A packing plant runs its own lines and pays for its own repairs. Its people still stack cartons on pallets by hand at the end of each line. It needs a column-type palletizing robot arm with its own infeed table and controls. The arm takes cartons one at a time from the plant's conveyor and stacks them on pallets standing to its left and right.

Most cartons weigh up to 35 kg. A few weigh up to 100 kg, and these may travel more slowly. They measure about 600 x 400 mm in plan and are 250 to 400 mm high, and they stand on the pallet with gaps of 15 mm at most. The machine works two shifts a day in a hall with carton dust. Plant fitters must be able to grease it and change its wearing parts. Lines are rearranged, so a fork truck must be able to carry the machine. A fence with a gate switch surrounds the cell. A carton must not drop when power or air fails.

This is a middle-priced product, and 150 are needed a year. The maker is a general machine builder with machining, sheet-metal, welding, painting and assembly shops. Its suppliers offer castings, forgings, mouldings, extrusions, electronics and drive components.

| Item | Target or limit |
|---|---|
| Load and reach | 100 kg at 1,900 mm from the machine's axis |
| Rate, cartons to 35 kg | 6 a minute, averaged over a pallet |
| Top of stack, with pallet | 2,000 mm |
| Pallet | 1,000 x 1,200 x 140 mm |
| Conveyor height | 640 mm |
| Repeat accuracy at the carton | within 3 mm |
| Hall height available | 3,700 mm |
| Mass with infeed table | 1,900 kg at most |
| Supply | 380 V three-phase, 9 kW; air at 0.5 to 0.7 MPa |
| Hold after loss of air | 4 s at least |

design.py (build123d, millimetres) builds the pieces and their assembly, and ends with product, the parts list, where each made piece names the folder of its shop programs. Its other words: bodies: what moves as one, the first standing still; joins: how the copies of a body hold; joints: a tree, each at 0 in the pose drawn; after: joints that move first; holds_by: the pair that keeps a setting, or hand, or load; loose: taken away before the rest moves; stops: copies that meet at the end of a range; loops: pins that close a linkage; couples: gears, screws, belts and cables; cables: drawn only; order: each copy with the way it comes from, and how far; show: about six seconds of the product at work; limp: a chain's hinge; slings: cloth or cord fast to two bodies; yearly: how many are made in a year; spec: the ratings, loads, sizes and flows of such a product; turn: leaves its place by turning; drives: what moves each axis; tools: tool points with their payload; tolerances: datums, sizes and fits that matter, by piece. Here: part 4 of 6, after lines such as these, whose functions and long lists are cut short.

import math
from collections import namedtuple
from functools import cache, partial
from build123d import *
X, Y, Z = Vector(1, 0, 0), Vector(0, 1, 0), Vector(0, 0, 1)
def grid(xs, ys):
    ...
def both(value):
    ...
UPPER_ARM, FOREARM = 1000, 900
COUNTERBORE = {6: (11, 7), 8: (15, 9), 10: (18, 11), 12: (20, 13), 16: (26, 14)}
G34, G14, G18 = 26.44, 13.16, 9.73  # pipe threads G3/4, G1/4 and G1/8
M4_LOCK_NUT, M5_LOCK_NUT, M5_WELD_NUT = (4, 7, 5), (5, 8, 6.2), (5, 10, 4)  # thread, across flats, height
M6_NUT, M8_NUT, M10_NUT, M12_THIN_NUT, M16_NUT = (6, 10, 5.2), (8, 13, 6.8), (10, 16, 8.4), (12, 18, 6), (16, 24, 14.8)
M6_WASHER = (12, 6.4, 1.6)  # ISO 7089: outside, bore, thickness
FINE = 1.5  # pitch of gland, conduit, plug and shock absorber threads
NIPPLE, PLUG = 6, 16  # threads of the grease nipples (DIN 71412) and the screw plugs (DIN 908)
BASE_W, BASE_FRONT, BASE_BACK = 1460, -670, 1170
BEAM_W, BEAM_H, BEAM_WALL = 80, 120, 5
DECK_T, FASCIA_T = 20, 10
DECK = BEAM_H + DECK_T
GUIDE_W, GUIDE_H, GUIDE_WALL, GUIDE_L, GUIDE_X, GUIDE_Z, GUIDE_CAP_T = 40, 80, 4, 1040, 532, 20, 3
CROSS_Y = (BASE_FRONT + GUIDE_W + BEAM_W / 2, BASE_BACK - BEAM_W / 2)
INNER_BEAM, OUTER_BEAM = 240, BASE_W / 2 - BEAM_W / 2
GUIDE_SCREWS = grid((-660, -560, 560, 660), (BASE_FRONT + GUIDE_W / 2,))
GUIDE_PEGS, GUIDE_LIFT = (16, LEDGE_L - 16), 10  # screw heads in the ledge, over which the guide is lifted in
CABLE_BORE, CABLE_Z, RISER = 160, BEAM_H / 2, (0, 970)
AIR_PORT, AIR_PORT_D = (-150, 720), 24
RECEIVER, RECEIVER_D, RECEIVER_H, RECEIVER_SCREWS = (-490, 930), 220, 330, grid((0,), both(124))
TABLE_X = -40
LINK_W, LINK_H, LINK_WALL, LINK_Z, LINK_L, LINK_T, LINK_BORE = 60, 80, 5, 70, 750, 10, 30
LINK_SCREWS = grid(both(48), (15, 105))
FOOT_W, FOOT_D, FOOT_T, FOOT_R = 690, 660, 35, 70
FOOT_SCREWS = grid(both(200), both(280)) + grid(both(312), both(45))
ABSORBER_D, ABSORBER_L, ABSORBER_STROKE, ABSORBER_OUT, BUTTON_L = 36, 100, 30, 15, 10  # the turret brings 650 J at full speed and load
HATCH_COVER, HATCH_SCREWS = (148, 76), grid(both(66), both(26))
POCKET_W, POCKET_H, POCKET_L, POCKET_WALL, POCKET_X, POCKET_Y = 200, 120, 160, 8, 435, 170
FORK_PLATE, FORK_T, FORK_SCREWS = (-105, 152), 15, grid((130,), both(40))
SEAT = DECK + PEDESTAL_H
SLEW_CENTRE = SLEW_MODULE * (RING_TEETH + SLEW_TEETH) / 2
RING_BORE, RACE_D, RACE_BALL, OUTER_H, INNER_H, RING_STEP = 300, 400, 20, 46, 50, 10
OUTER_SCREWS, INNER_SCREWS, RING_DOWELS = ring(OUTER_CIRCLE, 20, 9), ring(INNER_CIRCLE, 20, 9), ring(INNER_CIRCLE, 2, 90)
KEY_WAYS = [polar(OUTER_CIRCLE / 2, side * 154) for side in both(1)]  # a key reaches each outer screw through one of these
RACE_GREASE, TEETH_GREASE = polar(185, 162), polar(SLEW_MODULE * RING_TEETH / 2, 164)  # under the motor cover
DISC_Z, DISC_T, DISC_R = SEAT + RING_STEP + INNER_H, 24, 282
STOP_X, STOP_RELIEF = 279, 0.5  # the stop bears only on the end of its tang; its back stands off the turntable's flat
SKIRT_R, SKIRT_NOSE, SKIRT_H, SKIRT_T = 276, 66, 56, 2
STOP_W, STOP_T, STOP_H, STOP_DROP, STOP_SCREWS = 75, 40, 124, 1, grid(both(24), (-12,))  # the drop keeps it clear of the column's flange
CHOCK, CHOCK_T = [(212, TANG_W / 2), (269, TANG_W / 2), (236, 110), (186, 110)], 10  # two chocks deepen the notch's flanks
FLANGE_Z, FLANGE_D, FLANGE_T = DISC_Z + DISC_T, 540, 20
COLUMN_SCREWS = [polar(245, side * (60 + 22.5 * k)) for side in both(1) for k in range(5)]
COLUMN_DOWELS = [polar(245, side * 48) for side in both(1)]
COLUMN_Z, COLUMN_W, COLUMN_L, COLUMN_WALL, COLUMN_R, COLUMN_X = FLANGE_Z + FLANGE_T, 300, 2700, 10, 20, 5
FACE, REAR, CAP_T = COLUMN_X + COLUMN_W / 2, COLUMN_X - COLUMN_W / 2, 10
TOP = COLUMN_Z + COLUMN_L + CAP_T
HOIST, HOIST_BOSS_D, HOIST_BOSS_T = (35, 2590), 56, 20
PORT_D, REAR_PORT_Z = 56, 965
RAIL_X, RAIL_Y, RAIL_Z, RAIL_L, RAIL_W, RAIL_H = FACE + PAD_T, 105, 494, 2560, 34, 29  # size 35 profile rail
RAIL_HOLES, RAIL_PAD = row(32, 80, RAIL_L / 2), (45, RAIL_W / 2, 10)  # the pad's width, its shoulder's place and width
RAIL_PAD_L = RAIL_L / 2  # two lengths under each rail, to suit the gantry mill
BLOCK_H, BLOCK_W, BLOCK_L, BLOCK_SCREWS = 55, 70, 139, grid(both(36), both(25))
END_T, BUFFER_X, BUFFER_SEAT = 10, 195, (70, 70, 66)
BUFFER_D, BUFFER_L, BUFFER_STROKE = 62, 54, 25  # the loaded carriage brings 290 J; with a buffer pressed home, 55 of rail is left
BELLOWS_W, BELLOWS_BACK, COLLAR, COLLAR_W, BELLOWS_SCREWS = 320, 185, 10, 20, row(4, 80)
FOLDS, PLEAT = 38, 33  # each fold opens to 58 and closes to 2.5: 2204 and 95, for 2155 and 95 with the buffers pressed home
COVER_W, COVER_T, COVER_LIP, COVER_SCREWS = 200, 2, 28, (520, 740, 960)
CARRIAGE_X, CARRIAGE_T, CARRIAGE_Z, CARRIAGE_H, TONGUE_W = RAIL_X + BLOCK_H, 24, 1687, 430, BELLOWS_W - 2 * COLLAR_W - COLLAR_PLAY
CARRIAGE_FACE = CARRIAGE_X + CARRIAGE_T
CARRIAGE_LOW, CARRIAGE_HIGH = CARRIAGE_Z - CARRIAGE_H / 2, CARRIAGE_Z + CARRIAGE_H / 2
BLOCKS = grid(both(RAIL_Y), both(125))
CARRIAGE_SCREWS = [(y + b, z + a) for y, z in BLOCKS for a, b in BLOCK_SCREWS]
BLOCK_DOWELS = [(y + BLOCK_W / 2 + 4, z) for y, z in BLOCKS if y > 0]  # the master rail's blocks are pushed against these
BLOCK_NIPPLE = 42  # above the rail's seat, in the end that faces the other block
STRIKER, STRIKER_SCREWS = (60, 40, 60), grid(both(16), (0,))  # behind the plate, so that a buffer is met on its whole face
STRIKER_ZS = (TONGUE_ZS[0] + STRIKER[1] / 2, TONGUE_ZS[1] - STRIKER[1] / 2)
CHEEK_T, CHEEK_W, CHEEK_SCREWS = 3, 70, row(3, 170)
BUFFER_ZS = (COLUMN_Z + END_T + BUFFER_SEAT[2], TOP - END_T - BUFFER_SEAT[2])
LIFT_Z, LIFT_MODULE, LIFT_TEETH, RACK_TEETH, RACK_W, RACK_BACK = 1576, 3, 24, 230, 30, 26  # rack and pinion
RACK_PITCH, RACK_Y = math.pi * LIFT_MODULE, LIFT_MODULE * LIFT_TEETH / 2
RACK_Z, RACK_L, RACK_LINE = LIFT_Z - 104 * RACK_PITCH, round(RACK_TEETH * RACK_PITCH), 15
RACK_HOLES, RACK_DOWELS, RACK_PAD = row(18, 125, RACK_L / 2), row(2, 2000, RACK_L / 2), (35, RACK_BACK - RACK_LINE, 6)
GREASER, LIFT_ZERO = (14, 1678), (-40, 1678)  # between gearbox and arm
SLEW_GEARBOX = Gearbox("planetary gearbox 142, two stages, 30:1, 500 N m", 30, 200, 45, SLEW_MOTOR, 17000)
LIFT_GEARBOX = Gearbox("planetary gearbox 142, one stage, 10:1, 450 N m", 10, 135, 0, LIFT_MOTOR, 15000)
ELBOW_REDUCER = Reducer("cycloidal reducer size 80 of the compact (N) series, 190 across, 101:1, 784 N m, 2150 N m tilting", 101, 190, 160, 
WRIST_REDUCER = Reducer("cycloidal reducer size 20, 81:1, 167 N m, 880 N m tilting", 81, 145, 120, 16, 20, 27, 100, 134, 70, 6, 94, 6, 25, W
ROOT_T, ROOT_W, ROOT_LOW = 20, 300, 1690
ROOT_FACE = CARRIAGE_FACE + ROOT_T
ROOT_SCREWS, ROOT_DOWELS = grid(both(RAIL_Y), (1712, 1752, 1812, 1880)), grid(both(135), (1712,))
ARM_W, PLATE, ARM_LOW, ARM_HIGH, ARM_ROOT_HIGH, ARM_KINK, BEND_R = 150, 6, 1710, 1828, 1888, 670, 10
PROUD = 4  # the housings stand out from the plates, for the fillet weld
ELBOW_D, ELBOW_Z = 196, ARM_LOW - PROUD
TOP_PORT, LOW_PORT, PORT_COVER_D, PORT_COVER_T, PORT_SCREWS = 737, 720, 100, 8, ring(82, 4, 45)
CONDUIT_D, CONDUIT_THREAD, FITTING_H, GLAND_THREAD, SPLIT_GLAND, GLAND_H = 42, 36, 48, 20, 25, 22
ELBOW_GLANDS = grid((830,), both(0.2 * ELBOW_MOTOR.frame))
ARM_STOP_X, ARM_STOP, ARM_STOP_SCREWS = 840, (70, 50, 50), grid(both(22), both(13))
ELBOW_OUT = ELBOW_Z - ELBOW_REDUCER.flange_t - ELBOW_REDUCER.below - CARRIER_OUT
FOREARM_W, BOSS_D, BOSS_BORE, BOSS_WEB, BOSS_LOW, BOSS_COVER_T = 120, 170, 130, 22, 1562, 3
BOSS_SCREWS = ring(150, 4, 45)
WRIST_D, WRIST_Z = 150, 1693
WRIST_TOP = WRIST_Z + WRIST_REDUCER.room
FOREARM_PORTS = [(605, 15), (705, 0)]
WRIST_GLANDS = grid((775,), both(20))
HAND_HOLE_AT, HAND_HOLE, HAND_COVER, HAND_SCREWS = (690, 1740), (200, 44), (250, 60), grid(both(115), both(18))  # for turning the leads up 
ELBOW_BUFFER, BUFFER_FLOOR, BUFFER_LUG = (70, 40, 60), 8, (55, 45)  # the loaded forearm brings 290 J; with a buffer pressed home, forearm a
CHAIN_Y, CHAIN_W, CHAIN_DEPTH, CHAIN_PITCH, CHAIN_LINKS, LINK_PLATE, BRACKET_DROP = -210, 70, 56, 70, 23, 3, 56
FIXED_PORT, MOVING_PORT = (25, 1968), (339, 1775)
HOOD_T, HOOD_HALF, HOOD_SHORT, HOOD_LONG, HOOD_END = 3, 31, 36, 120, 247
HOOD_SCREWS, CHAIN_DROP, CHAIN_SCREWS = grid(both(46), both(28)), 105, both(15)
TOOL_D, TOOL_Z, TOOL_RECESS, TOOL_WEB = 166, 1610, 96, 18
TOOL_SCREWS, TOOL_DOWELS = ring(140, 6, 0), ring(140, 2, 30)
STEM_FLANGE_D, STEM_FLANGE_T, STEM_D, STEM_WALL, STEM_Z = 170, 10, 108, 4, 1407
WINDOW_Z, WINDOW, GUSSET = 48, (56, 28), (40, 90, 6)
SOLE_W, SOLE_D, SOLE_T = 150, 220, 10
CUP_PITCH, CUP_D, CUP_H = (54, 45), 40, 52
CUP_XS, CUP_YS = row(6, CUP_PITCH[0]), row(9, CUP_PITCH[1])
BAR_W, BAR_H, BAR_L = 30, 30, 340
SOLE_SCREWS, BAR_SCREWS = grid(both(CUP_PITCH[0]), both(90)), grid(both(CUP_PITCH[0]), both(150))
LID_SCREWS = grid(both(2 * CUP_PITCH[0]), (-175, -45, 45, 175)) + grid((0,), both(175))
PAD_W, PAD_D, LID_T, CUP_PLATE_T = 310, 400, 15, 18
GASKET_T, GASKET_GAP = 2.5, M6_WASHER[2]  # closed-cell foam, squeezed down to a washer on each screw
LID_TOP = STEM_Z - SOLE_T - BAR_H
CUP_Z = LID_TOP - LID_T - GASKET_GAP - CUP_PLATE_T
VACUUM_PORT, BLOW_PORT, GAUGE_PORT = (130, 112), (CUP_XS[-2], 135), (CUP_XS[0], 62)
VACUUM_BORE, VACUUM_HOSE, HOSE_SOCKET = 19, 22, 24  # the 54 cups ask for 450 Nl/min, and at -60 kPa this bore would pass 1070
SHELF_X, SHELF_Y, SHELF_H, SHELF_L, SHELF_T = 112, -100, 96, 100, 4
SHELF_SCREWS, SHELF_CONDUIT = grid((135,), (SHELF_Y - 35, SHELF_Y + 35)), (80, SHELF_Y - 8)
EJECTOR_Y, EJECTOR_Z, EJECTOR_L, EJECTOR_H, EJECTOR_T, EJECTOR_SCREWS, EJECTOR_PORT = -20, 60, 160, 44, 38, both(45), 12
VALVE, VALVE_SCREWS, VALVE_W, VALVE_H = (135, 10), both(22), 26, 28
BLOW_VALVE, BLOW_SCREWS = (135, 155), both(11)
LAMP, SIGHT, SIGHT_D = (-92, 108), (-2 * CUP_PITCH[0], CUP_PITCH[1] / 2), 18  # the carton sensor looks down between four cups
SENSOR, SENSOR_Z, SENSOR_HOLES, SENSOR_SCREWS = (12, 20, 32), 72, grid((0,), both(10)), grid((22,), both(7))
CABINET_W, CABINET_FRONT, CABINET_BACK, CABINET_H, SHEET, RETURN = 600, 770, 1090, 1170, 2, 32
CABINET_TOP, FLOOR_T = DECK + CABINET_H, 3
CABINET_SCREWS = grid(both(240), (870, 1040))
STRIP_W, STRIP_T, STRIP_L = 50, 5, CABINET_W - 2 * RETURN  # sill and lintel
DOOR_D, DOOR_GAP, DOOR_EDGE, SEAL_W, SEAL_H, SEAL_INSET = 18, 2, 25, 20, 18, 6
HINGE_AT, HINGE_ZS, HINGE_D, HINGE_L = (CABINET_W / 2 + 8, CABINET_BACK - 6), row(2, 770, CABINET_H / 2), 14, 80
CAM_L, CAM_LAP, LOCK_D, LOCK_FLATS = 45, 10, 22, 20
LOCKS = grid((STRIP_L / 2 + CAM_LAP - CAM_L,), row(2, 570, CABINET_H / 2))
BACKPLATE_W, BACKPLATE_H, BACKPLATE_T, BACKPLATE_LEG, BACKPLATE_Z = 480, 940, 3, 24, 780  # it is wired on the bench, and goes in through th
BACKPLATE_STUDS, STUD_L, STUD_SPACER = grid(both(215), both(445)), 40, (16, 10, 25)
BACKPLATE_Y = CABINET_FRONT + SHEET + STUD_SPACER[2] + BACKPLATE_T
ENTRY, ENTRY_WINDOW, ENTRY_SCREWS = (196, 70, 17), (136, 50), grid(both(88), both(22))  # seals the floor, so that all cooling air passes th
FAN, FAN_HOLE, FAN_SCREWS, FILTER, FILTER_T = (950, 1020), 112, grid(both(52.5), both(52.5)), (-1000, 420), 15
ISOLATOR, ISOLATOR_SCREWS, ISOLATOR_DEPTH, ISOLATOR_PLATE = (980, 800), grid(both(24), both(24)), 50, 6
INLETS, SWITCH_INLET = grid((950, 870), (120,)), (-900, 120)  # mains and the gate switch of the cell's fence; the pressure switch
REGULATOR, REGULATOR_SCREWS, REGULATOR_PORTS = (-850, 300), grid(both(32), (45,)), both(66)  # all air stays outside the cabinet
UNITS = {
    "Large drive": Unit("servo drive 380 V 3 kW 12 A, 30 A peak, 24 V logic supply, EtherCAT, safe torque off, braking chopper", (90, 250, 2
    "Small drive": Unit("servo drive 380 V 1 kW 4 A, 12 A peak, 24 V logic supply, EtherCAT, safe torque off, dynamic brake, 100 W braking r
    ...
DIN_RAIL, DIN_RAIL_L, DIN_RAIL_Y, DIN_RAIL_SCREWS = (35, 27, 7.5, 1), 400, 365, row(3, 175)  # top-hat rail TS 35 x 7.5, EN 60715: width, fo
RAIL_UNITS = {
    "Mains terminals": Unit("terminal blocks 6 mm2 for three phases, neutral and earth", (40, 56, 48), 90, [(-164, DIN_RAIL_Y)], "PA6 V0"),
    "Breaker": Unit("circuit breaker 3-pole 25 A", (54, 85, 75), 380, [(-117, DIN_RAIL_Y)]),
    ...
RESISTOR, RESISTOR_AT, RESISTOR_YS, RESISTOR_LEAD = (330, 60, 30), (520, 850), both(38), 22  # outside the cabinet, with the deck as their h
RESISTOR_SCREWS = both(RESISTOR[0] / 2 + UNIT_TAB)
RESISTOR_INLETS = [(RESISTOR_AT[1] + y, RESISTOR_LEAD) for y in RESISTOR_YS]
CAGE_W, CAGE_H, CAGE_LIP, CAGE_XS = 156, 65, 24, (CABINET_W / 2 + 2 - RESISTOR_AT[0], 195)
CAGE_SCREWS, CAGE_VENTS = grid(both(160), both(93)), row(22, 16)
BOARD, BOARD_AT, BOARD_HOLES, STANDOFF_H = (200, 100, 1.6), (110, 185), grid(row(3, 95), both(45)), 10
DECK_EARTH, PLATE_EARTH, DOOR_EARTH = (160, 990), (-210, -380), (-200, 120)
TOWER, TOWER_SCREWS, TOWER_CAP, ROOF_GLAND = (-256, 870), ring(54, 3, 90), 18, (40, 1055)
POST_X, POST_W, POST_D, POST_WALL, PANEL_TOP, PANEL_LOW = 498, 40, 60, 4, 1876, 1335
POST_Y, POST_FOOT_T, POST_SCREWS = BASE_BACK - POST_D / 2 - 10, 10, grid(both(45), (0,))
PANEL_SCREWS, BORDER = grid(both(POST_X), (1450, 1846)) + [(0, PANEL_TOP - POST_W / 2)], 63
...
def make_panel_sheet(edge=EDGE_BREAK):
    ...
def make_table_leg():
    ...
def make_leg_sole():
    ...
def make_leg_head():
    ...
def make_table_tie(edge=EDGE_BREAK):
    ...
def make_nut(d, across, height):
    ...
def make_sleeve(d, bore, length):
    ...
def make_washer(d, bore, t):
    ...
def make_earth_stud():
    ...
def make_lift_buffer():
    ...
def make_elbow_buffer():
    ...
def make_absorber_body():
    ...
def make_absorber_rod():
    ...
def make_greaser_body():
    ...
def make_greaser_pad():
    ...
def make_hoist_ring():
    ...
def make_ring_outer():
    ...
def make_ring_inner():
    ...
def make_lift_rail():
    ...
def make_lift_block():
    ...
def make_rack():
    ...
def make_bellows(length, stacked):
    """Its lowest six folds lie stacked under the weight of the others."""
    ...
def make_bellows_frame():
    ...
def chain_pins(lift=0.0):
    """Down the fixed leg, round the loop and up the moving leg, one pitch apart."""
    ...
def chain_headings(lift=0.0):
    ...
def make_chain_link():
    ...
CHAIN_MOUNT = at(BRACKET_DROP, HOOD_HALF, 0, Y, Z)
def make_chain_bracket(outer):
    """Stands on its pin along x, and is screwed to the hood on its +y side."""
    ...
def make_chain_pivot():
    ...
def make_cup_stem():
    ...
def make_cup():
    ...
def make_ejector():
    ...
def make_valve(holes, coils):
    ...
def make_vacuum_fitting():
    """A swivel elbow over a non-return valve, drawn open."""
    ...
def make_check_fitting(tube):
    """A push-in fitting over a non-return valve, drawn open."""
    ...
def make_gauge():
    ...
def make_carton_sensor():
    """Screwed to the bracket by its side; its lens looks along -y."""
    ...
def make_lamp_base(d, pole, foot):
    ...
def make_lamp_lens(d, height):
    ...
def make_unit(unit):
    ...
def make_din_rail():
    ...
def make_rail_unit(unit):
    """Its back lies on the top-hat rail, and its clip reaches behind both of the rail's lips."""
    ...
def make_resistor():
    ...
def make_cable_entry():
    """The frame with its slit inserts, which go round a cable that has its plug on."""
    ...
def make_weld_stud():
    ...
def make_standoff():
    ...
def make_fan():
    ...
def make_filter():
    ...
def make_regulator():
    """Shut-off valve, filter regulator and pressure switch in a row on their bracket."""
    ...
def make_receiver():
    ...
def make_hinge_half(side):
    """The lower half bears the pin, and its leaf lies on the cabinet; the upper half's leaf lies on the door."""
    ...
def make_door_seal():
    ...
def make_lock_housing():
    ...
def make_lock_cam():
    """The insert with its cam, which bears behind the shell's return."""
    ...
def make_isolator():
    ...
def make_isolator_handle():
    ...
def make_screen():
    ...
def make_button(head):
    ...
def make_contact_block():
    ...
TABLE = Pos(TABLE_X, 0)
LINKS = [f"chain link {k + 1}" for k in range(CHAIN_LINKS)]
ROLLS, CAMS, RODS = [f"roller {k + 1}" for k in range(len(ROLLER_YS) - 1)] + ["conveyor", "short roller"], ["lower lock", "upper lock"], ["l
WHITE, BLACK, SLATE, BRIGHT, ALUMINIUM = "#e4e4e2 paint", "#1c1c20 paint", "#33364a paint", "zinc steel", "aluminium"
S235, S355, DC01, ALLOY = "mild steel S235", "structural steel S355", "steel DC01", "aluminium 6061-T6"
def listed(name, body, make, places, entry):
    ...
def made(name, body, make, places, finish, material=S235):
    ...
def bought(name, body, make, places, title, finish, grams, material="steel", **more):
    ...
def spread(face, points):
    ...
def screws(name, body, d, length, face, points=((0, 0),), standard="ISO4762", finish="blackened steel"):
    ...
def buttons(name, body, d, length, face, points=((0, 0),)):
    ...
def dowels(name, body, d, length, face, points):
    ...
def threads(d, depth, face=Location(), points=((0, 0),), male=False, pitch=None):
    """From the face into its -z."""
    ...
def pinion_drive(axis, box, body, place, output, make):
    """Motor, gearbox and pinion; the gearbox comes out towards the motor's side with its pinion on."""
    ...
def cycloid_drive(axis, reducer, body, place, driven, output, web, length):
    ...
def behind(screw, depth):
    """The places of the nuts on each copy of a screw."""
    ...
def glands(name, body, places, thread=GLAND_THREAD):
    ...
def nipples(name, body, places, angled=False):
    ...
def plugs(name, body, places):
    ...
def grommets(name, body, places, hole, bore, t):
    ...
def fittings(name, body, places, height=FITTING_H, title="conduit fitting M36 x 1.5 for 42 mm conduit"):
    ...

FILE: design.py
def signal_lamp(name, body, place, d, pole, tier, foot, cap=0):
    title = f"signal tower {d} mm, three tiers, 24 V 3 W"
    bought(f"{name} base", body, partial(make_lamp_base, d, pole, foot), place, title, "white plastic", d * 3, "PC", threads=[] if foot > d else threads(5, 7, male=True))
    for k, (colour, finish) in enumerate((("green", "#1faa4a plastic"), ("amber", "#f2b83c plastic"), ("red", "#e0301e plastic"))):
        bought(f"{name} {colour}", body, partial(make_lamp_lens, d, tier), place * Pos(0, 0, pole + k * tier), title, finish, d, "PC")
    if cap:
        bought(f"{name} cap", body, partial(make_lamp_lens, d, cap), place * Pos(0, 0, pole + 3 * tier), title, "white plastic", cap, "PC")


# Base frame and pedestal
made("Deck plate", "base", make_deck_plate, at(0, 0, BEAM_H), "#4a4a5c paint")
made("Fascia", "base", make_fascia, at(0, BASE_FRONT + FASCIA_T, 0, -Y), SLATE)
made("Cross beam", "base", make_cross_beam, [at(-BASE_W / 2, y, BEAM_H / 2, X) for y in CROSS_Y], SLATE)
made("Long beam", "base", make_long_beam, [at(x, CROSS_Y[1] - BEAM_W / 2, BEAM_H / 2, -Y) for x in both(INNER_BEAM) + both(OUTER_BEAM)], SLATE)
made("Base tie", "base", make_base_tie, [at(x, y, BEAM_H / 2, X) for x in (BEAM_W / 2 - OUTER_BEAM, INNER_BEAM + BEAM_W / 2) for y in both(INNER_BEAM)], SLATE)
made("Guide ledge", "base", make_guide_ledge, [at(side * GUIDE_X, BASE_FRONT + (GUIDE_W + FASCIA_T) / 2, GUIDE_Z / 2, X * side) for side in both(1)], SLATE)
screws("Guide peg", "base", 8, 16, at(0, BASE_FRONT + GUIDE_W / 2, GUIDE_Z), [(side * (GUIDE_X + x), 0) for side in both(1) for x in GUIDE_PEGS])
GUIDES = [at(side * GUIDE_X, BASE_FRONT + GUIDE_W / 2, GUIDE_Z + GUIDE_H / 2, X * side, Y * side) for side in both(1)]
made("Pallet guide", "base", make_pallet_guide, GUIDES, SLATE)
made("Guide cap", "base", make_guide_cap, [place * Pos(0, 0, GUIDE_L) for place in GUIDES], SLATE)
screws("Guide screw", "base", 12, 45, at(0, 0, GUIDE_Z + GUIDE_H + 45), GUIDE_SCREWS)
grommets("Frame grommet", "base", [at(TABLE_X, CROSS_Y[0] + side * BEAM_W / 2, LINK_Z, Y * side) for side in both(1)], LINK_BORE, 24, BEAM_WALL)
LINK = at(TABLE_X, BASE_FRONT, 0, -Y)
made("Link flange", "base", make_link_flange, LINK, SLATE)
made("Link tube", "base", make_link_tube, LINK * Pos(0, LINK_Z, LINK_T), SLATE)
screws("Link screw", "base", 10, 20, LINK * Pos(0, 0, LINK_T), LINK_SCREWS, finish=BRIGHT)
PEDESTAL = at(0, 0, DECK)
made("Pedestal", "base", make_pedestal, PEDESTAL, "#dcdcd8 paint", "cast iron")
screws("Pedestal screw", "base", 16, 40, PEDESTAL * Pos(0, 0, FOOT_T - COUNTERBORE[16][1]), FOOT_SCREWS, finish=BRIGHT)
made("Hatch cover", "base", make_hatch_cover, PEDESTAL * hatch_face(), "#dcdcd8 paint", DC01)

buttons("Hatch screw", "base", 5, 10, PEDESTAL * hatch_face() * Pos(0, 0, SHEET), HATCH_SCREWS)
FORKS = [at(0, 0, DECK + FOOT_T) * place for place in fork_places()]
made("Fork plate", "base", make_fork_plate, FORKS, WHITE, S355)
made("Fork pocket", "base", make_fork_pocket, [place * at(0, POCKET_L / 2, FORK_T + POCKET_H / 2, -Y) for place in FORKS], WHITE)
screws("Fork screw", "base", 12, 40, [place * Pos(0, 0, FORK_T) for place in FORKS], FORK_SCREWS, finish=BRIGHT)
ABSORBER, ABSORBERS = "hydraulic safety shock absorber M36 x 1.5, 30 stroke, 700 J", [PEDESTAL * face for face in lug_faces()]
bought("Slew buffer", "base", make_absorber_body, ABSORBERS, ABSORBER, "blackened steel", 600, threads=threads(ABSORBER_D, ABSORBER_L, at(0, 0, ABSORBER_OUT), male=True, pitch=FINE))
bought("Slew buffer rod", RODS, make_absorber_rod, ABSORBERS, ABSORBER, "chrome", 80)
bought("Slew buffer nut", "base", partial(make_nut, ABSORBER_D, 41, 7), ABSORBERS, "steel lock nut M36 x 1.5", "blackened steel", 24, threads=threads(ABSORBER_D, 7, at(0, 0, 7), pitch=FINE))

# Slew
SLEWING_RING = "slewing ring, four-point ball bearing 300 x 520 x 60, sealed, 102 teeth of module 5"
bought("Slewing ring outer", "base", make_ring_outer, at(0, 0, SEAT), SLEWING_RING, "blackened steel", 24000, "bearing steel")
bought("Slewing ring inner", "turret", make_ring_inner, at(0, 0, SEAT + RING_STEP), SLEWING_RING, "blackened steel", 20000, "bearing steel")
screws("Outer ring screw", "base", 12, 50, at(0, 0, SEAT + OUTER_H - COUNTERBORE[12][1]), OUTER_SCREWS)
made("Turntable", "turret", make_turntable, at(0, 0, DISC_Z), BLACK, S355)
made("Stop chock", "turret", make_stop_chock, [at(0, 0, DISC_Z - CHOCK_T), at(0, 0, DISC_Z, -Z)], BLACK, S355)
made("Gear skirt", "turret", make_gear_skirt, at(0, 0, DISC_Z - SKIRT_H), "#cfcdc8 paint")
screws("Inner ring screw", "turret", 12, 70, at(0, 0, SEAT + RING_STEP, -Z), INNER_SCREWS)
dowels("Ring dowel", "turret", 12, 40, at(0, 0, DISC_Z - 20), RING_DOWELS)
SLEW_STOP = at(STOP_X, 0, FLANGE_Z - STOP_DROP, X)
made("Slew stop", "turret", make_slew_stop, SLEW_STOP, BLACK, S355)
screws("Slew stop screw", "turret", 12, 110, SLEW_STOP * Pos(0, 0, STOP_T - COUNTERBORE[12][1]), STOP_SCREWS)
SLEW_DRIVE = at(-SLEW_CENTRE, 0, FLANGE_Z, Z, -Y)
pinion_drive("Slew", SLEW_GEARBOX, "turret", SLEW_DRIVE, at(-SLEW_CENTRE, 0, FLANGE_Z), make_slew_pinion)

# Column
made("Column flange", "turret", make_column_flange, at(0, 0, FLANGE_Z), WHITE, S355)
made("Column tube", "turret", make_column_tube, at(COLUMN_X, 0, COLUMN_Z), WHITE, S355)
made("Column cap", "turret", make_column_cap, at(COLUMN_X, 0, TOP - CAP_T), WHITE)
made("Rail pad", "turret", make_rail_pad, [at(FACE, side * RAIL_Y, RAIL_Z + RAIL_PAD_L * (k + (side < 0)), X, Z * side) for side in both(1) for k in (0, 1)], WHITE)
made("Rack pad", "turret", make_rack_pad, at(FACE, RACK_Y + RACK_LINE, RACK_Z + RACK_L, X, -Z), WHITE)
made("End plate", "turret", make_end_plate, [at(FACE, 0, z) for z in (COLUMN_Z, TOP - END_T)], BLACK)
made("Buffer seat", "turret", make_buffer_seat, [at(FACE, 0, COLUMN_Z + END_T), at(FACE, 0, TOP - END_T, -Z)], BLACK)
screws("Column screw", "turret", 16, 40, at(0, 0, COLUMN_Z), COLUMN_SCREWS)
dowels("Column dowel", "turret", 12, 40, at(0, 0, COLUMN_Z - 40), COLUMN_DOWELS)
nipples("Ring nipple", "turret", spread(at(0, 0, COLUMN_Z), [RACE_GREASE, TEETH_GREASE]))
plugs("Key way plug", "turret", spread(at(0, 0, COLUMN_Z), KEY_WAYS))
HOISTS = [at(HOIST[0], side * (COLUMN_W / 2 - COLUMN_WALL + HOIST_BOSS_T), HOIST[1], Y * side, X * -side) for side in both(1)]
made("Hoist boss", "turret", make_hoist_boss, [place * Pos(0, 0, -HOIST_BOSS_T) for place in HOISTS], WHITE, S355)
bought("Hoist ring", "turret", make_hoist_ring, HOISTS, "swivel hoist ring M16, 1120 kg", "#c8202c paint", 520, threads=threads(16, 18, male=True))
grommets("Column grommet", "turret", [at(REAR, 0, REAR_PORT_Z, -X), at(FIXED_PORT[0], -COLUMN_W / 2, FIXED_PORT[1], -Y)], PORT_D, 48, COLUMN_WALL)
GUIDEWAY = f"profile rail and carriage 35, long, {RAIL_L} long, 60.2 kN"
RAILS = [at(RAIL_X, y, RAIL_Z, X, Z) for y in both(RAIL_Y)]
bought("Lift rail", "turret", make_lift_rail, RAILS, GUIDEWAY, "ground steel", 16100, "bearing steel")
RUNNERS = [at(RAIL_X, y, CARRIAGE_Z + z, X, Z * math.copysign(1, -z)) for y, z in BLOCKS]
bought("Lift block", "carriage", make_lift_block, RUNNERS, GUIDEWAY, "ground steel", 1920, "bearing steel",
       threads=threads(8, 12, at(0, 0, BLOCK_H), BLOCK_SCREWS) + threads(NIPPLE, 8, at(BLOCK_L / 2, 0, BLOCK_NIPPLE, X)))
nipples("Block nipple", "carriage", [at(RAIL_X + BLOCK_NIPPLE, y, CARRIAGE_Z + z - math.copysign(BLOCK_L / 2, z), Z * math.copysign(1, -z), Y * math.copysign(1, y)) for y, z in BLOCKS], angled=True)
screws("Rail screw", "turret", 8, 30, [place * Pos(0, 0, 17) for place in RAILS], grid(RAIL_HOLES, (0,)))
RACK = at(RAIL_X, RACK_Y, RACK_Z, X, Z)
bought("Lift rack", "turret", make_rack, RACK, f"gear rack module 3, 30 x 29 x {RACK_L}, teeth hardened and ground, pin holes pre-drilled for reaming", "ground steel", 12900)
screws("Rack screw", "turret", 8, 30, RACK * Pos(0, 0, 17), grid(RACK_HOLES, (-RACK_LINE,)))
dowels("Rack dowel", "turret", 8, 40, RACK * Pos(0, 0, -12), grid(RACK_DOWELS, (-RACK_LINE,)))
bought("Lift buffer", "turret", make_lift_buffer, [at(BUFFER_X, 0, BUFFER_ZS[0]), at(BUFFER_X, 0, BUFFER_ZS[1], -Z)], f"profile damper {BUFFER_D} x {BUFFER_L}, {BUFFER_STROKE} stroke, 360 J, stud M12", "black rubber", 110, "TPU",
       threads=threads(12, 16, male=True))
made("Cover side near", "turret", make_cover_side_near, Location(), WHITE, DC01)
made("Cover side far", "turret", make_cover_side_far, Location(), WHITE, DC01)
made("Cover back", "turret", make_cover_back, Location(), WHITE, DC01)
buttons("Cover screw", "turret", 6, 12, at(REAR - COVER_T, 0, 0, -X, -Y), grid(both(COVER_W / 2 + COVER_LIP - 11), COVER_SCREWS))

# Carriage, bellows and drag chain
CARRIAGE = at(CARRIAGE_X, 0, CARRIAGE_Z, X)
made("Carriage plate", "carriage", make_carriage_plate, CARRIAGE, BLACK, S355)
screws("Carriage screw", "carriage", 8, 25, CARRIAGE * Pos(0, 0, CARRIAGE_T - COUNTERBORE[8][1]), CARRIAGE_SCREWS)
STRIKERS = [at(CARRIAGE_X, 0, CARRIAGE_Z + z, -X) for z in STRIKER_ZS]
made("Lift striker", "carriage", make_lift_striker, STRIKERS, BRIGHT)
screws("Striker screw", "carriage", 12, 65, [place * Pos(0, 0, STRIKER[2] - COUNTERBORE[12][1]) for place in STRIKERS], STRIKER_SCREWS)
dowels("Block dowel", "carriage", 8, 24, CARRIAGE * Pos(0, 0, -8), BLOCK_DOWELS)
RACK_GREASER = "felt rack lubricator, 30 wide, stud M6"
bought("Rack greaser", "carriage", make_greaser_body, at(CARRIAGE_X, *GREASER, -X), RACK_GREASER, ALUMINIUM, 45, "aluminium", threads=threads(NIPPLE, 8, male=True))
bought("Greaser pad", "carriage", make_greaser_pad, at(CARRIAGE_X, *GREASER, -X), RACK_GREASER, "#b8b0a0 plastic", 3, "felt")
nipples("Rack nipple", "carriage", at(CARRIAGE_FACE, *GREASER, X))
CHEEKS = [at(CARRIAGE_FACE, side * BELLOWS_W / 2, CARRIAGE_Z, Y * side) for side in both(1)]
made("Carriage cheek", "carriage", make_carriage_cheek, CHEEKS, WHITE)
buttons("Cheek screw", "carriage", 5, 12, [place * Pos(-CARRIAGE_T / 2, 0, CHEEK_T) for place in CHEEKS], grid((0,), CHEEK_SCREWS))
LIFT_DRIVE = at(CARRIAGE_FACE, 0, LIFT_Z, X, Z)
pinion_drive("Lift", LIFT_GEARBOX, "carriage", LIFT_DRIVE, at(CARRIAGE_FACE, 0, LIFT_Z, X), make_lift_pinion)
WAY_COVER, BELLOWS_ENDS = f"pleated way cover 320 x 84 with end frames, {FOLDS} folds of {PLEAT}, 2200 open, 95 closed", ["turret", "carriage", "carriage", "turret"]
BELLOWS_ZS = (COLUMN_Z, CARRIAGE_LOW, CARRIAGE_HIGH, TOP - COLLAR)
for name, (low, high), stacked in (("Lower bellows", BELLOWS_ZS[:2], 100), ("Upper bellows", BELLOWS_ZS[2:], 76)):
    bought(name, "turret", partial(make_bellows, high - low - COLLAR, stacked), at(0, 0, low + COLLAR), WAY_COVER, "#18181c plastic", 700, "coated fabric", flexible=True)
bought("Bellows frame", BELLOWS_ENDS, make_bellows_frame, [at(0, 0, z) for z in BELLOWS_ZS], WAY_COVER, "#18181c plastic", 120, "PVC")
screws("Bellows screw", [body for body in BELLOWS_ENDS for _ in BELLOWS_SCREWS], 5, 30, [at(CARRIAGE_FACE + COLLAR_W, 0, z + COLLAR / 2, X) for z in BELLOWS_ZS], grid(BELLOWS_SCREWS, (0,)), "ISO7380")
CHAIN, DRAG_CHAIN = at(0, CHAIN_Y, 0, -Y), "drag chain 46 x 58 inside, pitch 70, radius 150, brackets with steel inserts and tie combs"
PINS = [CHAIN * Pos(pin) for pin in chain_pins()]
bought("Chain link", LINKS, make_chain_link, [pin * Rot(0, 0, heading) for pin, heading in zip(PINS, chain_headings())], DRAG_CHAIN, "#202024 plastic", 65, "PA6-GF30")
for name, body, outer, place in (("Fixed", "turret", True, PINS[0] * Rot(0, 0, 90)), ("Moving", "carriage", False, PINS[-1] * Rot(0, 0, 90) * Rot(180, 0, 0))):
    bought(f"{name} chain bracket", body, partial(make_chain_bracket, outer), place, DRAG_CHAIN, "#202024 plastic", 75, "PA6-GF30", threads=threads(6, 8, CHAIN_MOUNT, grid(CHAIN_SCREWS, (0,))))
bought("Chain pivot", [*LINKS, "carriage"] * 2, make_chain_pivot, [pin * at(0, 0, side * (CHAIN_W / 2 - LINK_PLATE), Z * side) for side in both(1) for pin in PINS], DRAG_CHAIN, "#ecdc4c plastic", 2, "acetal (POM)")
for name, body, (x, z), wall, make, side in (("Fixed", "turret", FIXED_PORT, COLUMN_W / 2, make_fixed_hood, -1), ("Moving", "carriage", MOVING_PORT, ARM_W / 2, make_moving_hood, 1)):
    port = at(x, -wall, z, -Y)
    made(f"{name} hood plate", body, make_hood_plate, port, WHITE)
    made(f"{name} hood", body, make, port * Pos(0, 0, HOOD_T), WHITE)
    made(f"{name} hood end", body, make_hood_end, at(x, -HOOD_END - (HOOD_T if side < 0 else 0), z, -Y * side, X * side), WHITE)
    buttons(f"{name} hood screw", body, 6, 10, port * Pos(0, 0, HOOD_T), HOOD_SCREWS)
    buttons(f"{name} chain screw", body, 6, 10, at(x + side * (HOOD_HALF + HOOD_T), CHAIN_Y, z - CHAIN_DROP, X * side), grid(CHAIN_SCREWS, (0,)))

# Upper arm and elbow
made("Arm root", "carriage", make_arm_root, at(CARRIAGE_FACE, 0, ROOT_LOW, X), BLACK, S355)
made("Arm side near", "carriage", make_arm_side_near, at(0, PLATE - ARM_W / 2, 0, -Y), BLACK, S355)
made("Arm side far", "carriage", make_arm_side_far, at(0, ARM_W / 2, 0, -Y), BLACK, S355)
made("Arm top", "carriage", make_arm_top, Location(), BLACK)
made("Arm bottom", "carriage", make_arm_bottom, at(0, 0, ARM_LOW), BLACK, S355)
made("Elbow housing", "carriage", make_elbow_housing, at(UPPER_ARM, 0, ELBOW_Z), BLACK, S355)
screws("Root screw", "carriage", 12, 40, at(ROOT_FACE, 0, 0, X), ROOT_SCREWS)
dowels("Root dowel", "carriage", 10, 40, at(ROOT_FACE - 40, 0, 0, X), ROOT_DOWELS)
PORTS = [at(TOP_PORT, 0, ARM_HIGH), at(LOW_PORT, 0, ARM_LOW, -Z)]
made("Port cover", "carriage", make_port_cover, PORTS, "#3a3c44 paint")
screws("Port screw", "carriage", 5, 16, [place * Pos(0, 0, PORT_COVER_T) for place in PORTS], PORT_SCREWS, "ISO7380")
fittings("Arm conduit fitting", "carriage", PORTS[0] * Pos(0, 0, PORT_COVER_T))
fittings("Cable bush", "carriage", PORTS[1] * Pos(0, 0, PORT_COVER_T), 6, "threaded cable bush M36 x 1.5")
glands("Elbow gland", "carriage", spread(at(0, 0, ARM_HIGH), ELBOW_GLANDS), SPLIT_GLAND)
grommets("Arm grommet", "carriage", at(MOVING_PORT[0], -ARM_W / 2, MOVING_PORT[1], -Y), PORT_D, 48, PLATE)
made("Stop pad", "carriage", make_stop_pad, at(ARM_STOP_X, 0, ARM_LOW + PLATE), BLACK)
ELBOW_STOP = at(ARM_STOP_X, 0, ARM_LOW + PLATE, -Z)
made("Elbow stop", "carriage", make_elbow_stop, ELBOW_STOP, BRIGHT)
screws("Elbow stop screw", "carriage", 10, 55, ELBOW_STOP * Pos(0, 0, ARM_STOP[2] - COUNTERBORE[10][1]), ARM_STOP_SCREWS)
ELBOW_DRIVE = at(UPPER_ARM, 0, ELBOW_Z, Z, Y)
cycloid_drive("Elbow", ELBOW_REDUCER, "carriage", ELBOW_DRIVE, "forearm", at(0, 0, ELBOW_Z), BOSS_WEB, 35)
nipples("Elbow nipple", "carriage", at(UPPER_ARM, 0, ELBOW_Z) * nipple_seat(ELBOW_REDUCER, ELBOW_D))

# Forearm and wrist
made("Forearm boss", "forearm", make_forearm_boss, at(0, 0, BOSS_LOW), BLACK, S355)
made("Forearm side", "forearm", make_forearm_side, at(0, PLATE - FOREARM_W / 2, 0, -Y), BLACK, S355)
made("Forearm side far", "forearm", make_forearm_side_far, at(0, FOREARM_W / 2, 0, -Y), BLACK, S355)
HAND_LID = at(HAND_HOLE_AT[0], FOREARM_W / 2, HAND_HOLE_AT[1], Y)
made("Hand cover", "forearm", make_hand_cover, HAND_LID, BLACK, DC01)
screws("Hand cover screw", "forearm", 4, 8, HAND_LID * Pos(0, 0, SHEET), HAND_SCREWS, "ISO7380")
made("Forearm top", "forearm", make_forearm_top, Location(), BLACK)
made("Forearm bottom", "forearm", make_forearm_bottom, Location(), BLACK)
made("Wrist housing", "forearm", make_wrist_housing, at(FOREARM, 0, WRIST_Z), BLACK, S355)
made("Boss cover", "forearm", make_boss_cover, at(0, 0, BOSS_LOW, -Z), BLACK)
screws("Boss cover screw", "forearm", 5, 12, at(0, 0, BOSS_LOW - BOSS_COVER_T, -Z), BOSS_SCREWS, "ISO7380")
made("Buffer lug", "forearm", make_buffer_lug, at(0, 0, ELBOW_OUT), BLACK)
ELBOW_SEATS = [at(0, 0, ELBOW_OUT) * seat for seat in buffer_seats()]
bought("Elbow buffer", "forearm", make_elbow_buffer, ELBOW_SEATS, "solid polyurethane block buffer 70 x 40 x 60, 95 Shore A, with a steel foot, 16 stroke, 300 J", "black rubber", 230, "TPU")
screws("Elbow buffer screw", "forearm", 8, 20, [seat * Pos(0, 0, BUFFER_FLOOR) for seat in ELBOW_SEATS])
fittings("Forearm conduit fitting", "forearm", spread(at(0, 0, WRIST_TOP - PROUD), FOREARM_PORTS))
glands("Wrist gland", "forearm", spread(at(0, 0, WRIST_TOP - PROUD), WRIST_GLANDS), SPLIT_GLAND)
WRIST_DRIVE = at(FOREARM, 0, WRIST_Z, Z, Y)
cycloid_drive("Wrist", WRIST_REDUCER, "forearm", WRIST_DRIVE, "gripper", at(0, 0, WRIST_Z), TOOL_WEB, 30)
nipples("Wrist nipple", "forearm", at(FOREARM, 0, WRIST_Z) * nipple_seat(WRIST_REDUCER, WRIST_D))

# Tool flange and gripper
made("Tool flange", "gripper", make_tool_flange, at(0, 0, TOOL_Z), "blackened steel", "steel C45")
made("Stem flange", "gripper", make_stem_flange, at(0, 0, TOOL_Z - STEM_FLANGE_T), WHITE)
made("Stem tube", "gripper", make_stem_tube, at(0, 0, STEM_Z), WHITE)
made("Stem gusset", "gripper", make_stem_gusset, [Rot(0, 0, turn) * at(STEM_D / 2, GUSSET[2] / 2, STEM_Z, -Y) for turn in both(90)], WHITE)
made("Stem sole", "gripper", make_stem_sole, at(0, 0, STEM_Z - SOLE_T), WHITE)
screws("Stem screw", "gripper", 10, 25, at(0, 0, TOOL_Z - STEM_FLANGE_T, -Z), TOOL_SCREWS, finish=BRIGHT)
dowels("Stem dowel", "gripper", 8, 24, at(0, 0, TOOL_Z - STEM_FLANGE_T), [(x, y) for x, y in TOOL_DOWELS])
LID = at(0, 0, LID_TOP)
made("Gripper bar", "gripper", make_gripper_bar, spread(LID, grid(both(CUP_PITCH[0]), (0,))), ALUMINIUM, ALLOY)
made("Gripper lid", "gripper", make_gripper_lid, at(0, 0, LID_TOP - LID_T), ALUMINIUM, ALLOY)
made("Gripper gasket", "gripper", make_gripper_gasket, at(0, 0, CUP_Z + CUP_PLATE_T - (GASKET_T - GASKET_GAP) / 2), "black rubber", "foam")
listed("Gasket spacer", "gripper", partial(make_washer, *M6_WASHER), spread(at(0, 0, CUP_Z + CUP_PLATE_T), LID_SCREWS + BAR_SCREWS), {"bought": "ISO7089 M6"})
made("Cup plate", "gripper", make_cup_plate, at(0, 0, CUP_Z), ALUMINIUM, ALLOY)
screws("Sole screw", "gripper", 8, 25, at(0, 0, STEM_Z), SOLE_SCREWS, finish=BRIGHT)
screws("Bar screw", "gripper", 6, 55, LID * Pos(0, 0, BAR_H), BAR_SCREWS, finish=BRIGHT)
screws("Lid screw", "gripper", 6, 25, LID, LID_SCREWS, finish=BRIGHT)
CUPS, SUCTION_CUP = spread(at(0, 0, CUP_Z), grid(CUP_XS, CUP_YS)), "bellows suction cup 40 mm, 1.5 folds, silicone, G1/4 male with flow check valve, 42 N at -60 kPa"
bought("Cup stem", "gripper", make_cup_stem, CUPS, SUCTION_CUP, "#28282c plastic", 14, "aluminium", threads=threads(G14, 9, at(0, 0, 0, -Z), male=True, pitch=1.337))
bought("Suction cup", "gripper", make_cup, CUPS, SUCTION_CUP, "#d81424 plastic", 9, "silicone rubber", flexible=True)
made("Valve shelf", "gripper", make_valve_shelf, LID, WHITE)
screws("Shelf screw", "gripper", 5, 12, LID * Pos(0, 0, SHELF_T), SHELF_SCREWS, finish=BRIGHT)
fittings("Gripper conduit fitting", "gripper", LID * Pos(*SHELF_CONDUIT, SHELF_H + SHELF_T))
bought("Conduit nut", "gripper", partial(make_nut, CONDUIT_THREAD, 44, 5), LID * at(*SHELF_CONDUIT, SHELF_H, -Z), "conduit lock nut M36 x 1.5", "black plastic", 5, "PA6", threads=threads(CONDUIT_THREAD, 5, at(0, 0, 5), pitch=FINE))
EJECTOR = LID * at(SHELF_X + SHELF_T, EJECTOR_Y, EJECTOR_Z, X)
bought("Ejector", "gripper", make_ejector, EJECTOR, "multi-stage vacuum ejector with silencer, draws 600 Nl/min, -90 kPa, takes 270 Nl/min at 0.6 MPa", "white plastic", 480, "PA6-GF30")
screws("Ejector screw", "gripper", 4, 45, EJECTOR * Pos(0, 0, EJECTOR_T), grid(EJECTOR_SCREWS, (0,)), finish=BRIGHT)
bought("Air valve", "gripper", partial(make_valve, VALVE_SCREWS, both(1)), LID * Pos(*VALVE), "pneumatic solenoid valve 5/2, bistable with two coils, 750 Nl/min, 24 V DC 3 W", "#d8401c plastic", 190, "aluminium")
bought("Blow-off valve", "gripper", partial(make_valve, BLOW_SCREWS, (1,)), LID * Pos(*BLOW_VALVE), "pneumatic solenoid valve 3/2, normally closed, with a throttle, 24 V DC 3 W", "#d8401c plastic", 110, "aluminium")
screws("Valve screw", "gripper", 4, 35, LID * Pos(0, 0, VALVE_H), valve_screws(), finish=BRIGHT)
bought("Vacuum fitting", "gripper", make_vacuum_fitting, LID * Pos(*VACUUM_PORT), f"vacuum non-return valve G3/4, {VACUUM_BORE} bore, swivel elbow for {VACUUM_HOSE} mm tube", ALUMINIUM, 110, "aluminium",
       threads=threads(G34, 12, male=True, pitch=1.814))
bought("Blow-off fitting", "gripper", partial(make_check_fitting, 6), LID * Pos(*BLOW_PORT), "non-return valve G1/4, opens at 0.2 MPa, push-in for 6 mm tube", "nickel", 45, "brass", threads=threads(G14, 9, male=True, pitch=1.337))
bought("Vacuum gauge", "gripper", make_gauge, LID * Pos(*GAUGE_PORT), "vacuum switch with display and analogue output, G1/8, 24 V", "#55555c plastic", 45, "PA6", threads=threads(G18, 8, male=True, pitch=0.907))
BRACKET = LID * at(SIGHT[0] - SENSOR[0] / 2, SIGHT[1], 0, Z, -X)
made("Sensor bracket", "gripper", make_sensor_bracket, BRACKET, "stainless steel", "stainless steel 304")
screws("Bracket screw", "gripper", 4, 10, LID * Pos(0, 0, SHEET), sensor_screws(), finish=BRIGHT)
SENSOR_SEAT = BRACKET * at(0, 0, SENSOR_Z, -X, -Y)
bought("Carton sensor", "gripper", make_carton_sensor, SENSOR_SEAT, "diffuse photoelectric sensor with background suppression, 30 to 300 mm, 24 V", "#c8c8cc plastic", 25, "PBT-GF30",
       threads=threads(4, SENSOR[0] - 2, at(0, 0, 0, -Z), SENSOR_HOLES))
screws("Sensor screw", "gripper", 4, 10, SENSOR_SEAT * at(0, 0, -SHEET, -Z), SENSOR_HOLES, finish=BRIGHT)
signal_lamp("Gripper lamp", "gripper", LID * Pos(*LAMP), 16, 72, 16, 16)

# Cabinet and operator panel
made("Cabinet floor", "base", make_cabinet_floor, PEDESTAL, WHITE, DC01)
made("Cabinet shell", "base", make_cabinet_shell, PEDESTAL, WHITE, DC01)
made("Cabinet roof", "base", make_cabinet_roof, at(0, 0, CABINET_TOP - SHEET), WHITE, DC01)
DOOR = door_face(DECK)
made("Cabinet door", "door", make_cabinet_door, PEDESTAL, WHITE, DC01)
HINGE, HINGES = "weld-on lift-off hinge 14 x 80, 60 kg a pair", [PEDESTAL * Pos(*HINGE_AT, z) for z in HINGE_ZS]
bought("Hinge pin half", "base", partial(make_hinge_half, -1), HINGES, HINGE, WHITE, 78, S235)
bought("Hinge eye half", "door", partial(make_hinge_half, 1), HINGES, HINGE, WHITE, 55, S235)
bought("Door seal", "door", make_door_seal, DOOR * Pos(0, CABINET_H / 2, -(DOOR_D + SHEET) / 2), "self-adhesive hollow door seal 20 x 18, by the metre", "black rubber", 420, "rubber EPDM", flexible=True)
LOCK = "quarter-turn cabinet lock, 7 mm square key, grip 20, cam 45"
bought("Lock housing", "door", make_lock_housing, spread(DOOR, LOCKS), LOCK, "chrome", 32, "zinc", threads=threads(LOCK_D, 18, male=True, pitch=FINE))
bought("Lock nut", "door", partial(make_nut, LOCK_D, 27, 4), spread(DOOR * at(0, 0, -SHEET - 4), LOCKS), LOCK, BRIGHT, 8, threads=threads(LOCK_D, 4, at(0, 0, 4), pitch=FINE))
bought("Lock cam", CAMS, make_lock_cam, spread(DOOR, LOCKS), LOCK, BRIGHT, 50)
CABLE_ENTRY = PEDESTAL * Pos(*RISER, FLOOR_T)
bought("Cable entry", "base", make_cable_entry, CABLE_ENTRY, "split cable entry frame 196 x 70, IP54, with 12 grommet inserts that seal and grip cables of 6 to 11 mm", "black plastic", 210, "PA6-GF30")
screws("Entry screw", "base", 5, 30, CABLE_ENTRY * Pos(0, 0, ENTRY[2]), ENTRY_SCREWS, finish=BRIGHT)
BACKPLATE = at(0, BACKPLATE_Y, BACKPLATE_Z, Y, -X)
made("Backplate", "base", make_backplate, BACKPLATE, BRIGHT, "galvanised steel DX51D")
bought("Backplate stud", "base", make_weld_stud, spread(BACKPLATE * Pos(0, 0, -BACKPLATE_T - STUD_SPACER[2]), BACKPLATE_STUDS), f"weld stud M8 x {STUD_L}, ISO 13918 PT, steel 4.8, copper plated", "copper", 12.9, S235,
       threads=threads(8, STUD_L - 2, at(0, 0, 2, -Z), male=True))
bought("Backplate spacer", "base", partial(make_sleeve, *STUD_SPACER), spread(BACKPLATE * Pos(0, 0, -BACKPLATE_T), BACKPLATE_STUDS), "spacer sleeve 16 x 10 x 25", BRIGHT, 24)
listed("Backplate nut", "base", partial(make_nut, *M8_NUT), spread(BACKPLATE, BACKPLATE_STUDS), {"bought": "ISO4032 M8"})

screws("Cabinet screw", "base", 10, 20, PEDESTAL * Pos(0, 0, FLOOR_T), CABINET_SCREWS)
made("Door strip", "base", make_door_strip, [PEDESTAL * Pos(0, CABINET_BACK, z) for z in (FLOOR_T, CABINET_H - SHEET - STRIP_W)], WHITE)
for name, unit in UNITS.items():
    bought(name, "base", partial(make_unit, unit), spread(BACKPLATE, unit.spots), unit.name, "#50545c plastic" if "ABS" in unit.material else ALUMINIUM, unit.grams, unit.material)
buttons("Unit screw", "base", 5, 8, BACKPLATE * Pos(0, 0, 3), unit_screws())
TOP_HAT = BACKPLATE * Pos(0, DIN_RAIL_Y)
bought("DIN rail", "base", make_din_rail, TOP_HAT, f"top-hat rail TS 35 x 7.5, EN 60715, {DIN_RAIL_L} long", BRIGHT, 140)
buttons("DIN rail screw", "base", 5, 8, TOP_HAT * Pos(0, 0, DIN_RAIL[3]), grid(DIN_RAIL_SCREWS, (0,)))
for name, unit in RAIL_UNITS.items():
    bought(name, "base", partial(make_rail_unit, unit), spread(BACKPLATE, unit.spots), f"{unit.name}, with a clip for the 35 mm rail", "#8a8e94 plastic", unit.grams, unit.material)
CAGE = PEDESTAL * Pos(*RESISTOR_AT)
bought("Braking resistor", "base", make_resistor, spread(CAGE, grid((0,), RESISTOR_YS)), "braking resistor 50 ohm 600 W with thermal switch, IP65", ALUMINIUM, 1000, "aluminium")
buttons("Resistor screw", "base", 5, 12, CAGE * Pos(0, 0, 3), grid(RESISTOR_SCREWS, RESISTOR_YS))
made("Resistor cage", "base", make_resistor_cage, CAGE, SLATE, DC01)
made("Cage end", "base", make_cage_end, CAGE * at(CAGE_XS[1], 0, 0, X), SLATE, DC01)
buttons("Cage screw", "base", 5, 12, CAGE * Pos(0, 0, SHEET), CAGE_SCREWS)
bought("Board standoff", "base", make_standoff, spread(BACKPLATE, board_screws()), "hexagon standoff M3 x 10, male and female", "brass", 2, "brass", threads=threads(3, 5, male=True) + threads(3, 7, at(0, 0, STANDOFF_H)))
RELAY_BOARD = BACKPLATE * Pos(*BOARD_AT, STANDOFF_H)
made("Relay board", "base", make_relay_board, RELAY_BOARD, "green", "FR4")
screws("Board screw", "base", 3, 6, RELAY_BOARD * Pos(0, 0, BOARD[2]), BOARD_HOLES, finish=BRIGHT)
(WALL, AIR_WALL), INSIDE = cabinet_walls(DECK), Pos(0, 0, -SHEET)
bought("Cabinet fan", "base", make_fan, WALL * Pos(*FAN), "filter fan 120 mm with guard and mat, 24 V 4 W", "#9a9ca0 plastic", 190, "PBT-GF30")
screws("Fan screw", "base", 4, 35, WALL * Pos(*FAN, 25), FAN_SCREWS, finish=BRIGHT)
listed("Fan nut", "base", partial(make_nut, *M4_LOCK_NUT), behind("Fan screw", 25 + SHEET), {"bought": "ISO10511 M4"})
bought("Air filter", "base", make_filter, AIR_WALL * Pos(*FILTER), "inlet filter 120 mm with guard and mat", "#9a9ca0 plastic", 70, "PBT-GF30")
screws("Filter screw", "base", 4, 25, AIR_WALL * Pos(*FILTER, FILTER_T), FAN_SCREWS, finish=BRIGHT)
listed("Filter nut", "base", partial(make_nut, *M4_LOCK_NUT), behind("Filter screw", FILTER_T + SHEET), {"bought": "ISO10511 M4"})
AIR_UNIT = AIR_WALL * Pos(*REGULATOR)
bought("Air regulator", "base", make_regulator, AIR_UNIT, "filter regulator G1/4 with lockable shut-off valve and 24 V pressure switch, 0.5 to 0.7 MPa", ALUMINIUM, 750, "aluminium")
buttons("Regulator screw", "base", 5, 16, AIR_UNIT * Pos(0, 0, 3), REGULATOR_SCREWS)
listed("Regulator nut", "base", partial(make_nut, *M5_LOCK_NUT), behind("Regulator screw", 3 + SHEET), {"bought": "ISO7040 M5"})
bought("Air receiver", "base", make_receiver, PEDESTAL * Pos(*RECEIVER), "air receiver 10 l, 1.1 MPa, with a non-return valve at its inlet and a drain cock", "#b4b6ba paint", 6200)
screws("Receiver screw", "base", 10, 20, PEDESTAL * Pos(0, 0, 4), receiver_screws())
grommets("Deck grommet", "base", PEDESTAL * Pos(*AIR_PORT), AIR_PORT_D, 14, DECK_T)
bought("Isolator", "base", make_isolator, WALL * Pos(*ISOLATOR) * INSIDE, "main isolator switch 3-pole 32 A", "#26262a plastic", 170, "PA6-GF30 V0", threads=threads(4, 12, points=ISOLATOR_SCREWS))
bought("Isolator handle", "base", make_isolator_handle, WALL * Pos(*ISOLATOR), "front plate 64 x 64 with padlock handle", "#c8202c plastic", 36, "PA6")
buttons("Isolator screw", "base", 4, 16, WALL * Pos(*ISOLATOR, ISOLATOR_PLATE), ISOLATOR_SCREWS)
ROOF = at(0, 0, CABINET_TOP)
CABINET_GLANDS = spread(WALL, INLETS + RESISTOR_INLETS) + [AIR_WALL * Pos(*SWITCH_INLET), ROOF * Pos(*ROOF_GLAND)]
glands("Cabinet gland", "base", CABINET_GLANDS)
bought("Gland nut", "base", partial(make_nut, GLAND_THREAD, 26, 5), [place * at(0, 0, -SHEET, -Z) for place in CABINET_GLANDS], "gland lock nut M20 x 1.5", "black plastic", 3, "PA6", threads=threads(GLAND_THREAD, 5, at(0, 0, 5), pitch=FINE))
signal_lamp("Tower", "base", ROOF * Pos(*TOWER), 46, 130, 46, 66, TOWER_CAP)
buttons("Tower screw", "base", 4, 12, ROOF * Pos(*TOWER, 5), TOWER_SCREWS)
listed("Tower nut", "base", partial(make_nut, *M4_LOCK_NUT), behind("Tower screw", 5 + SHEET), {"bought": "ISO10511 M4"})
STUDS = [PEDESTAL * Pos(*DECK_EARTH), BACKPLATE * Pos(*PLATE_EARTH), DOOR * at(*DOOR_EARTH, -SHEET, -Z)]
listed("Earth nut", "door", partial(make_nut, *M6_NUT), DOOR * Pos(*DOOR_EARTH), {"bought": "ISO4032 M6"})
bought("Earth stud", ["base", "base", "door"], make_earth_stud, STUDS, "earth stud M6 with ring terminals and toothed lock washer", "brass", 14, "brass", threads=threads(6, 10, male=True))
POSTS = [at(x, POST_Y, DECK) for x in both(POST_X)]
made("Post foot", "base", make_post_foot, POSTS, WHITE)
made("Panel post", "base", make_panel_post, [place * Pos(0, 0, POST_FOOT_T) for place in POSTS], WHITE)
made("Panel rail", "base", make_panel_rail, [at(POST_W / 2 - POST_X, POST_Y, z, X) for z in (PANEL_LOW + POST_W / 2, PANEL_TOP - POST_W / 2)], "#c4c6cc paint")
screws("Post screw", "base", 10, 25, [place * Pos(0, 0, POST_FOOT_T) for place in POSTS], POST_SCREWS)
PANEL_FRONT, PANEL_BACK = at(0, POST_Y - POST_D / 2, 0, -Y), at(0, POST_Y + POST_D / 2 + SHEET, 0, -Y)
made("Panel border", "base", make_panel_border, PANEL_FRONT, WHITE, DC01)
made("Panel sheet", "base", make_panel_sheet, PANEL_BACK, "#d8d4d2 paint", DC01)
buttons("Panel screw", "base", 4, 8, [PANEL_FRONT * Pos(0, 0, SHEET), at(0, POST_Y + POST_D / 2 + SHEET, 0, Y, -X)], PANEL_SCREWS)
bought("Touch panel", "base", make_screen, PANEL_BACK * Pos(*SCREEN_AT), "touch panel 10 inch, 24 V 8 W", "#c4c4c6 plastic", 1100, "PC-ABS", threads=threads(4, 9, points=SCREEN_SCREWS))
buttons("Screen screw", "base", 4, 10, PANEL_BACK * Pos(*SCREEN_AT, SHEET), SCREEN_SCREWS)
for name, spot, head, finish, title in (("Stop", BUTTONS[0], 40, "#d01818 plastic", "emergency stop button 22 mm, 40 mm head, twist release"), ("Start", BUTTONS[1], 29, "#1faa4a plastic", "push button 22 mm")):
    bought(f"{name} button", "base", partial(make_button, head), PANEL_BACK * Pos(*spot), title, finish, 30, "PA6", threads=threads(22, 14, at(0, 0, 14), male=True, pitch=1))
    bought(f"{name} contacts", "base", make_contact_block, PANEL_BACK * Pos(*spot, SHEET), f"contact block with ring nut, {'2 NC' if head > 30 else '1 NO'}, 24 V 3 A", "#26262a plastic", 35, "PA6", threads=threads(22, 14, at(0, 0, 0, -Z), pitch=1))

# Infeed table
LEGS = spread(TABLE, grid(both(LEG_X), LEG_YS))
HEADS = [place * Rot(0, 0, 180 * (place.position.X < TABLE_X)) * Pos(0, 0, LEG_HIGH) for place in LEGS]
made("Table leg", "base", make_table_leg, [place * Pos(0, 0, LEG_LOW) for place in LEGS], WHITE)
made("Leg sole", "base", make_leg_sole, [place * Pos(0, 0, LEG_LOW - LEG_PLATE_T) for place in LEGS], WHITE)
made("Leg head", "base", make_leg_head, HEADS, WHITE)
made("Table tie", "base", make_table_tie, [TABLE * at(-side * TABLE_TIE_L / 2, y, z, X * side, Y * side) for y, z, side in ((LEG_YS[0], TIE_Z, 1), (LEG_YS[1], TIE_Z, -1), (LEG_YS[0], UPPER_TIE_Z, 1))], WHITE)
